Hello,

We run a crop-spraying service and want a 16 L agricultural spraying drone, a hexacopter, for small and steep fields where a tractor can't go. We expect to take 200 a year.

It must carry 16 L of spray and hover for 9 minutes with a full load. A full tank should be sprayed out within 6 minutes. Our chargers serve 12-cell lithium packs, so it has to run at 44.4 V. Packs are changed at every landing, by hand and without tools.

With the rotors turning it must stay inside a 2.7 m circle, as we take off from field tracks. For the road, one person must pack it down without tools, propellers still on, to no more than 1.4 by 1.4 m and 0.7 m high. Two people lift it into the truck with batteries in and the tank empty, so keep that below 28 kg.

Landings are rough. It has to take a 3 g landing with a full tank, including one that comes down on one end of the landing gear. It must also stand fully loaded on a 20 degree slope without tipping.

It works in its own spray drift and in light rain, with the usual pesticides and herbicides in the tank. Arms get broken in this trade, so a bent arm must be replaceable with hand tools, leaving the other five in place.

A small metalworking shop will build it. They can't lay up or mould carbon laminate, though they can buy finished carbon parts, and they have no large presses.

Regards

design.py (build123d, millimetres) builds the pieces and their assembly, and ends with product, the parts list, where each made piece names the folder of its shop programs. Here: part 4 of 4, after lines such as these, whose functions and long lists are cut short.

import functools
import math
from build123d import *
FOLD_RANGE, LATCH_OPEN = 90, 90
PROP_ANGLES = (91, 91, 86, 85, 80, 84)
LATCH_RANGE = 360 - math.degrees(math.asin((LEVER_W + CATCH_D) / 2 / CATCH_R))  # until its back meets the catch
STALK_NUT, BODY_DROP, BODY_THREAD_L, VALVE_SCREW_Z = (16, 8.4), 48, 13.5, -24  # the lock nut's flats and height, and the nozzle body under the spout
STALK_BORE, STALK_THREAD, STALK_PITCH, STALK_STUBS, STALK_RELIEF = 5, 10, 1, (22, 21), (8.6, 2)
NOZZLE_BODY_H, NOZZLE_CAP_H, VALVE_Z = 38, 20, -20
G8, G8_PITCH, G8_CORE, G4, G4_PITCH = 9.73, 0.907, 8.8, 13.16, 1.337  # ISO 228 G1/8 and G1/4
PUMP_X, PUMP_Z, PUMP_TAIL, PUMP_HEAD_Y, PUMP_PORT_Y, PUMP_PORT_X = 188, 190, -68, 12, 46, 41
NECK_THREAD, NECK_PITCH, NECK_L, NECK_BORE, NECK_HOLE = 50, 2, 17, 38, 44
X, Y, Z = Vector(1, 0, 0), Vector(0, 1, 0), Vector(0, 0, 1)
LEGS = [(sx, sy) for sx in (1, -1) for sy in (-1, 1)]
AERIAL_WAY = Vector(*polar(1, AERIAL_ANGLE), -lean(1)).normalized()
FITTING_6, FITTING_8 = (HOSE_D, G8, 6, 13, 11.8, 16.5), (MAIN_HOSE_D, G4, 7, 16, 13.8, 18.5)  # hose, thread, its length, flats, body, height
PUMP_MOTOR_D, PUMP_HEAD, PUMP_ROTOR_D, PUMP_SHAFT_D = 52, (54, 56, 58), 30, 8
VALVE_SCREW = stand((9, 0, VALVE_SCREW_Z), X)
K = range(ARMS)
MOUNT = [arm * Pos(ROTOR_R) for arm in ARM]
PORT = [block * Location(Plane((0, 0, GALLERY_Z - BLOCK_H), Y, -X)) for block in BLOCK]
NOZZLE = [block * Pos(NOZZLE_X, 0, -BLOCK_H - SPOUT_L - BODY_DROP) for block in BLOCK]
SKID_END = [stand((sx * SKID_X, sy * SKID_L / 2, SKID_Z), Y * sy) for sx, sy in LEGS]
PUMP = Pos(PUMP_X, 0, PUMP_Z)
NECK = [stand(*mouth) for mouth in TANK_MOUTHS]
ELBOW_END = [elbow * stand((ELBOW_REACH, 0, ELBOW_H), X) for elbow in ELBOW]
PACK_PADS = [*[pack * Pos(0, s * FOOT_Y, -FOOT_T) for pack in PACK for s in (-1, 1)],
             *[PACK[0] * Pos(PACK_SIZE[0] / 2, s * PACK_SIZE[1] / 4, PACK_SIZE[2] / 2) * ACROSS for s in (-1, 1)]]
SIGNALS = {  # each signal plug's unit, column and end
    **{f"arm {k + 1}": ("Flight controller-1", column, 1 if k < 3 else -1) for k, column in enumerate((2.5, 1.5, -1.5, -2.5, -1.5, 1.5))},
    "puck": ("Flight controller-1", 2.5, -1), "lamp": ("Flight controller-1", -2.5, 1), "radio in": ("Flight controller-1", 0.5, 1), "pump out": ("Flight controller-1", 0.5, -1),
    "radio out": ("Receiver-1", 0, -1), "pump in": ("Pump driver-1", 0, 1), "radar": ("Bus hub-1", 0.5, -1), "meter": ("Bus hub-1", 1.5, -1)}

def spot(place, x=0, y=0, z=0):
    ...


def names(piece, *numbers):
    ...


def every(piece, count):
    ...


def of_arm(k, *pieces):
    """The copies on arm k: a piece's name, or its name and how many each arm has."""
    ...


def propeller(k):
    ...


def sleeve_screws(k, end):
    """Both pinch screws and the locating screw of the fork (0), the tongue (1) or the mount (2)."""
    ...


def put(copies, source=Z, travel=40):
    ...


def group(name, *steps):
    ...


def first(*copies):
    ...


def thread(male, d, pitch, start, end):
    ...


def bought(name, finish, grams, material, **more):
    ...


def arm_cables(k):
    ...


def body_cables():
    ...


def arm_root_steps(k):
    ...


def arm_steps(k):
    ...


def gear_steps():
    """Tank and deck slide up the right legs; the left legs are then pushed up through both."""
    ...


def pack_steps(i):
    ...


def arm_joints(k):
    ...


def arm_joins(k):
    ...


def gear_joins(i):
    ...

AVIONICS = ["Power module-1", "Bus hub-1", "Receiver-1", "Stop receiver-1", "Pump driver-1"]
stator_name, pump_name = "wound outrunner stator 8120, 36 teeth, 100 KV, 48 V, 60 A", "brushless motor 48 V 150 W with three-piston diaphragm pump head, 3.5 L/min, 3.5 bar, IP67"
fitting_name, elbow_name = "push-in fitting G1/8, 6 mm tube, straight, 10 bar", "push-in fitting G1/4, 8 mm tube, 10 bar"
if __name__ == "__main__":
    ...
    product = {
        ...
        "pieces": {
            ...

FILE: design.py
            "Pump": bought(pump_name, "black plastic", 410, "PA6-GF30"),
            "Pump rotor": bought(pump_name, "steel", 130, "steel"),
            "Pump port": bought("plug-in pump port, 13 mm spigot with O-ring, G1/4 inside", "#1663c7 plastic", 4, "acetal", threads=[thread(False, G4, G4_PITCH, (0, 0, PUMP_PORT_X - PUMP_HEAD[0] / 2), (0, 0, 5))]),
            "Flow meter": bought("turbine flow meter 0.3 to 6 L/min, 5 V, 8 mm push-in ports", "black plastic", 30, "acetal"),
            "Distributor": bought("push-in distributor, one 8 mm inlet, six 6 mm outlets, 10 bar", "black plastic", 32, "acetal"),
            "Strainer": bought("suction strainer G1/4, 22 x 28, 50 mesh, stainless", "stainless steel", 9, "stainless steel", threads=[thread(True, G4, G4_PITCH, (0, 0, 0), (0, 0, -FITTING_6[2]))]),
            "Hose fitting": bought(fitting_name, "black plastic", 6, "acetal", threads=[thread(True, G8, G8_PITCH, (0, 0, 0), (0, 0, -FITTING_6[2]))]),
            "Hose collar": bought(fitting_name, "#1f3fc4 plastic", 0.3, "acetal"),
            "Elbow": bought(elbow_name, "black plastic", 12, "acetal", threads=[thread(True, G4, G4_PITCH, (0, 0, 0), (0, 0, -FITTING_8[2]))]),
            "Inlet fitting": bought(elbow_name, "black plastic", 9, "acetal", threads=[thread(True, G4, G4_PITCH, (0, 0, 0), (0, 0, -FITTING_8[2]))]),
            "Main collar": bought(elbow_name, "#1f3fc4 plastic", 0.4, "acetal"),
            "Nozzle body": bought("nozzle body with diaphragm anti-drip valve and strainer, M10 x 1 inlet", "black plastic", 24, "acetal",
                                  threads=[thread(False, STALK_THREAD, STALK_PITCH, (0, 0, 0), (0, 0, -BODY_THREAD_L)), thread(False, 3, 0.5, spot(VALVE_SCREW), spot(VALVE_SCREW, z=-5))]),
            "Nozzle cap": bought("quick-fit nozzle cap", "#12b07a plastic", 4, "acetal"),
            "Nozzle tip": bought("flat fan tip 110-015, ceramic insert, 0.6 L/min at 3 bar", "#12b07a plastic", 1, "acetal"),
        },
        "bodies": {
            "frame": ["Bottom plate-1"],
            **{f"latch {k + 1}": of_arm(k, "Latch", "Detent plunger") for k in K},
            **{f"detent {k + 1}": of_arm(k, "Detent ball") for k in K},
            **{f"arm {k + 1}": sleeve_screws(k, 1) + sleeve_screws(k, 2) + of_arm(
                k, "Hinge tongue", ("Pivot bush", 2), "Catch pin", "Catch screw", "Outer tube", "Motor mount", "Lead bush", "Phase bush", "Mount cover", ("Cover screw", 2), "Speed controller", ("Phase plug", 3),
                "Motor base", ("Motor screw", 4), "Stator", "Winding", ("Bearing outer", 2), "Nozzle block", ("Block washer", 2), ("Block screw", 2), "Hose fitting", "Hose collar",
                "Nozzle stalk", "Spout screw", "Stalk nut", "Nozzle body", "Valve screw", "Nozzle cap", "Nozzle tip") for k in K},
            **{f"rotor {k + 1}": [propeller(k)] + of_arm(k, "Motor bell", "Magnet ring", "Motor shaft", "Motor shim", "Circlip", ("Bearing inner", 2), "Propeller cap", ("Propeller screw", 4)) for k in K},
            "pump rotor": ["Pump rotor-1"],
        },
        "joins": [
            *[join for k in K for join in arm_joins(k)],
            *[join for i in range(len(LEGS)) for join in gear_joins(i)],
            *[[copy, "Bottom plate-1", "press"] for copy in every("Clinch nut", 6)],
            *[[copy, "Top plate-1", "press"] for copy in every("Tray nut", 4)],
            *[[copy, "Canopy-1", "press"] for copy in every("Canopy insert", 8)],  # melted in; their knurls are drawn plain
            *[[f"Vent valve-{i}", f"Filler cap-{i}", "press"] for i in (1, 2)],
            *[[copy, "Avionics tray-1", "glue"] for copy in AVIONICS + ["Damping pad-1"]],  # by double-sided tape
            *[[copy, "Distribution board-1", "solder"] for copy in every("Outlet socket", 2)],
            *[[f"Outlet plug-{i}", f"Outlet socket-{i}", "press"] for i in (1, 2)],  # all plugs hold by their sprung contacts, and pull out by hand
            *[[f"Signal plug-{i}", unit, "press"] for i, (unit, _, _) in enumerate(SIGNALS.values(), 1)], ["Pump plug-1", "Pump driver-1", "press"],
            *[[f"{plug}-{i}", f"Battery pack-{i}", "press"] for plug in ("Plus plug", "Minus plug") for i in (1, 2)],
            *[[f"Saddle liner-{i + 1}", other, how] for i in range(8) for other, how in ((f"Saddle-{i // 2 + 1}", "glue"), (f"Cross tube-{i % 2 + 1}", "clamp"))],
            *[[copy, "Tank-1", "weld"] for copy in every("Tank neck", 3) + every("Tank boss", 6)],
            *[[f"Tank insert-{i}", f"Tank boss-{i}", "press"] for i in range(1, 7)],  # melted in; their knurls are drawn plain
            *[[copy, "Battery strap-1", "tie"] for copy in every("Battery pack", 2)],  # the strap is drawn tight through its buckle
            *[[f"Pack pad-{i + 1}", f"Battery pack-{i // 2 % 2 + 1}", "glue"] for i in range(len(PACK_PADS))],
            *[[copy, "Pump-1", "press"] for copy in every("Pump port", 2)],  # each is kept by the pump's own slide clip
            ["Flight controller-1", "Damping pad-1", "glue"], ["Satellite puck-1", "Canopy-1", "glue"], ["Status lamp-1", "Lower shell-1", "glue"],
        ],
        "joints": [*[joint for k in K for joint in arm_joints(k)], {"name": "pump", "type": "hinge", "on": "frame", "moves": "pump rotor", "at": spot(PUMP, y=PUMP_TAIL / 2), "axis": [0, 1, 0]}],
        "stops": [{"joint": f"{joint} {k + 1}", "at": at, "between": of_arm(k, *pair)} for k in K
                  for joint, at, pair in (("fold", 0, ("Hinge tongue", "Hinge fork")), ("fold", FOLD_RANGE, ("Hinge tongue", "Hinge fork")), ("latch", 0, ("Latch", "Catch pin")), ("latch", round(LATCH_RANGE, 1), ("Latch", "Catch pin")))],
        "followers": [{"joint": f"detent {k + 1}", "between": of_arm(k, "Detent ball", "Hinge tongue"), "toward": -1} for k in K],
        # 100 KV gives 0.095 N m an ampere: 2.9 N m at 30 A, 5.7 at 60 A; 3,900 rpm under its propeller
        "drives": [*[{"joint": f"rotor {k + 1}", "by": of_arm(k, "Stator", "Magnet ring"), "rated": 2.9, "peak": 5.7, "speed": 23400, "brake": False} for k in K],
                   {"joint": "pump", "by": ["Pump-1", "Pump rotor-1"], "rated": 0.2, "peak": 0.45, "speed": 18000, "brake": False}],
        "tools": [{"on": "Tank-1", "at": [0, 0, 300], "payload_kg": 16}],
        "balances": True,  # it flies
        "carries": [{"on": ["Tank-1"], "newtons": 160}],
        # 44.4 V: two 12S packs in parallel, each with its own 200 A fuse, 7 AWG pair and keyed 200 A plugs, to the distribution board: 118 A in hover at 40 kg, and for seconds
        # 364 A, 182 a pack, with all six speed controllers at their limit. One pack alone holds a hover. The radio stops the motors, as does the hand-held stop; pulling both red plugs isolates everything.
        # 44.4 V, 19 A each in hover and 60 A at most: six XT60 sockets, 12 AWG pairs inside the arms, to the 80 A speed controllers; from each, three bullet plugs and 12 AWG leads to its winding. No brakes or encoders.
        # 44.4 V, 3.5 A: 7 A fuse and XT30 to the pump driver, three-core lead down the rear right leg to the pump. 44.4 V, 0.4 A: 2 A fuse and XT30 to the power module.
        # 5 V, 3 A: power module, through the stop receiver's relay, to the flight controller, which feeds receiver, satellite puck, status lamp and bus hub, and by the hub the radar and the flow meter.
        # Signals: flight controller to each speed controller and to the pump driver; receiver to its aerial by coax. A lead of several cores is drawn as one
        # The clear lines are the spray hoses: 3.5 L/min from the tank by strainer, pump, flow meter and distributor to six tips, whose fans lie across the track.
        "cables": [*[line for k in K for line in arm_cables(k)], *body_cables()],
        "order": [
            first("Bottom plate-1"), put(every("Clinch nut", 6)), put(every("Root pin", 6), -Z), put(names("Grommet", 1, 2, 3)), put(every("Standoff", 4)), put(every("Standoff screw", 4), -Z),
            *[step for k in K for step in arm_root_steps(k)],
            group("top", first("Top plate-1"), put(every("Tray nut", 4), -Z)), put("@top"), put(every("Plate screw", 48)[24:]),
            group("belly", first("Lower shell-1"), put(names("Grommet", 4, 5, 6)), put("Aerial-1", AERIAL_WAY), put("Aerial nut-1", -AERIAL_WAY, 12), put("Status lamp-1", -Y, 12)),
            put("@belly", -Z, 80), put(every("Shell screw", 6), -Z), put(["Distributor-1", "Flow meter-1"], -Z), put(every("Belly screw", 4), -Z),
            put(every("Leg socket", 4), -Z), put(every("Socket screw", 12), Z, 80),
            *[step for k in K for step in arm_steps(k)],
            group("board", first("Distribution board-1"), put(every("Motor socket", 6) + every("Outlet socket", 2))), put("@board", Z, 70), put(every("Board screw", 4), Z, 70),
            put(every("Motor plug", 6) + every("Outlet plug", 2)),
            group("tray", first("Avionics tray-1"), put(every("Slot grommet", 2)), put(AVIONICS + ["Damping pad-1"]), put("Flight controller-1")), put("@tray"), put(every("Tray screw", 4)),
            *[put([f"Signal plug-{i}" for i, (_, _, end) in enumerate(SIGNALS.values(), 1) if end == side], Y * side, 6) for side in (1, -1)], put("Pump plug-1", X, 12),
            group("canopy", first("Canopy-1"), put(every("Canopy insert", 8), -Z), put("Puck grommet-1"), put("Satellite puck-1")), put("@canopy", Z, 70), put(every("Canopy screw", 8), -Z, 70),
            *gear_steps(), {"put": every("Hose tie", 6), "in_place": "tied"},
            put([propeller(k) for k in K]), put(every("Propeller cap", 6)), put(every("Propeller screw", 24)),
            *pack_steps(1), *pack_steps(2), put(every("Plus plug", 2) + every("Minus plug", 2), Y),
        ],
        "show": [
            {"move": {**{f"latch {k + 1}": LATCH_OPEN for k in K}, **{f"rotor {k + 1}": 80 - PROP_ANGLES[k] for k in K}}, "seconds": 0.4},
            {"move": {f"fold {k + 1}": 85 for k in K}, "seconds": 1.4},
            {"move": {f"fold {k + 1}": 0 for k in K}, "seconds": 1.4},
            {"move": {f"latch {k + 1}": 0 for k in K}, "seconds": 0.3},
            {"move": {**{f"rotor {k + 1}": 1800 * (-1) ** k for k in K}, "pump": 1440}, "seconds": 3, "steady": True},
        ],
        "spec": {"grams": 21600, "volts": 44.4, "watts": 5100, "run_hours": 0.15,
                 "loads": [{"on": "Motor mount-1", "newtons": 150, "way": [0, 0, 1], "at": spot(MOUNT[0])},
                           {"on": "Tank-1", "newtons": 690, "way": [0, 0, -1]},  # a 3 g landing with spray and packs
                           {"on": "Skid-1", "newtons": 590, "way": [0, 0, 1], "at": spot(SKID_END[0], z=-10)}],  # the same on the ends of both skids
                 "flows": [{"of": "water", "bar": 0.03, "in": spot(NECK[0], z=NECK_L / 2), "out": spot(ELBOW_END[1], z=-8), "bore": 4},
                           {"of": "water", "bar": 3.5, "in": spot(PORT[0], z=8), "out": spot(NOZZLE[0], z=-NOZZLE_BODY_H - 15), "bore": 3}]},
    }
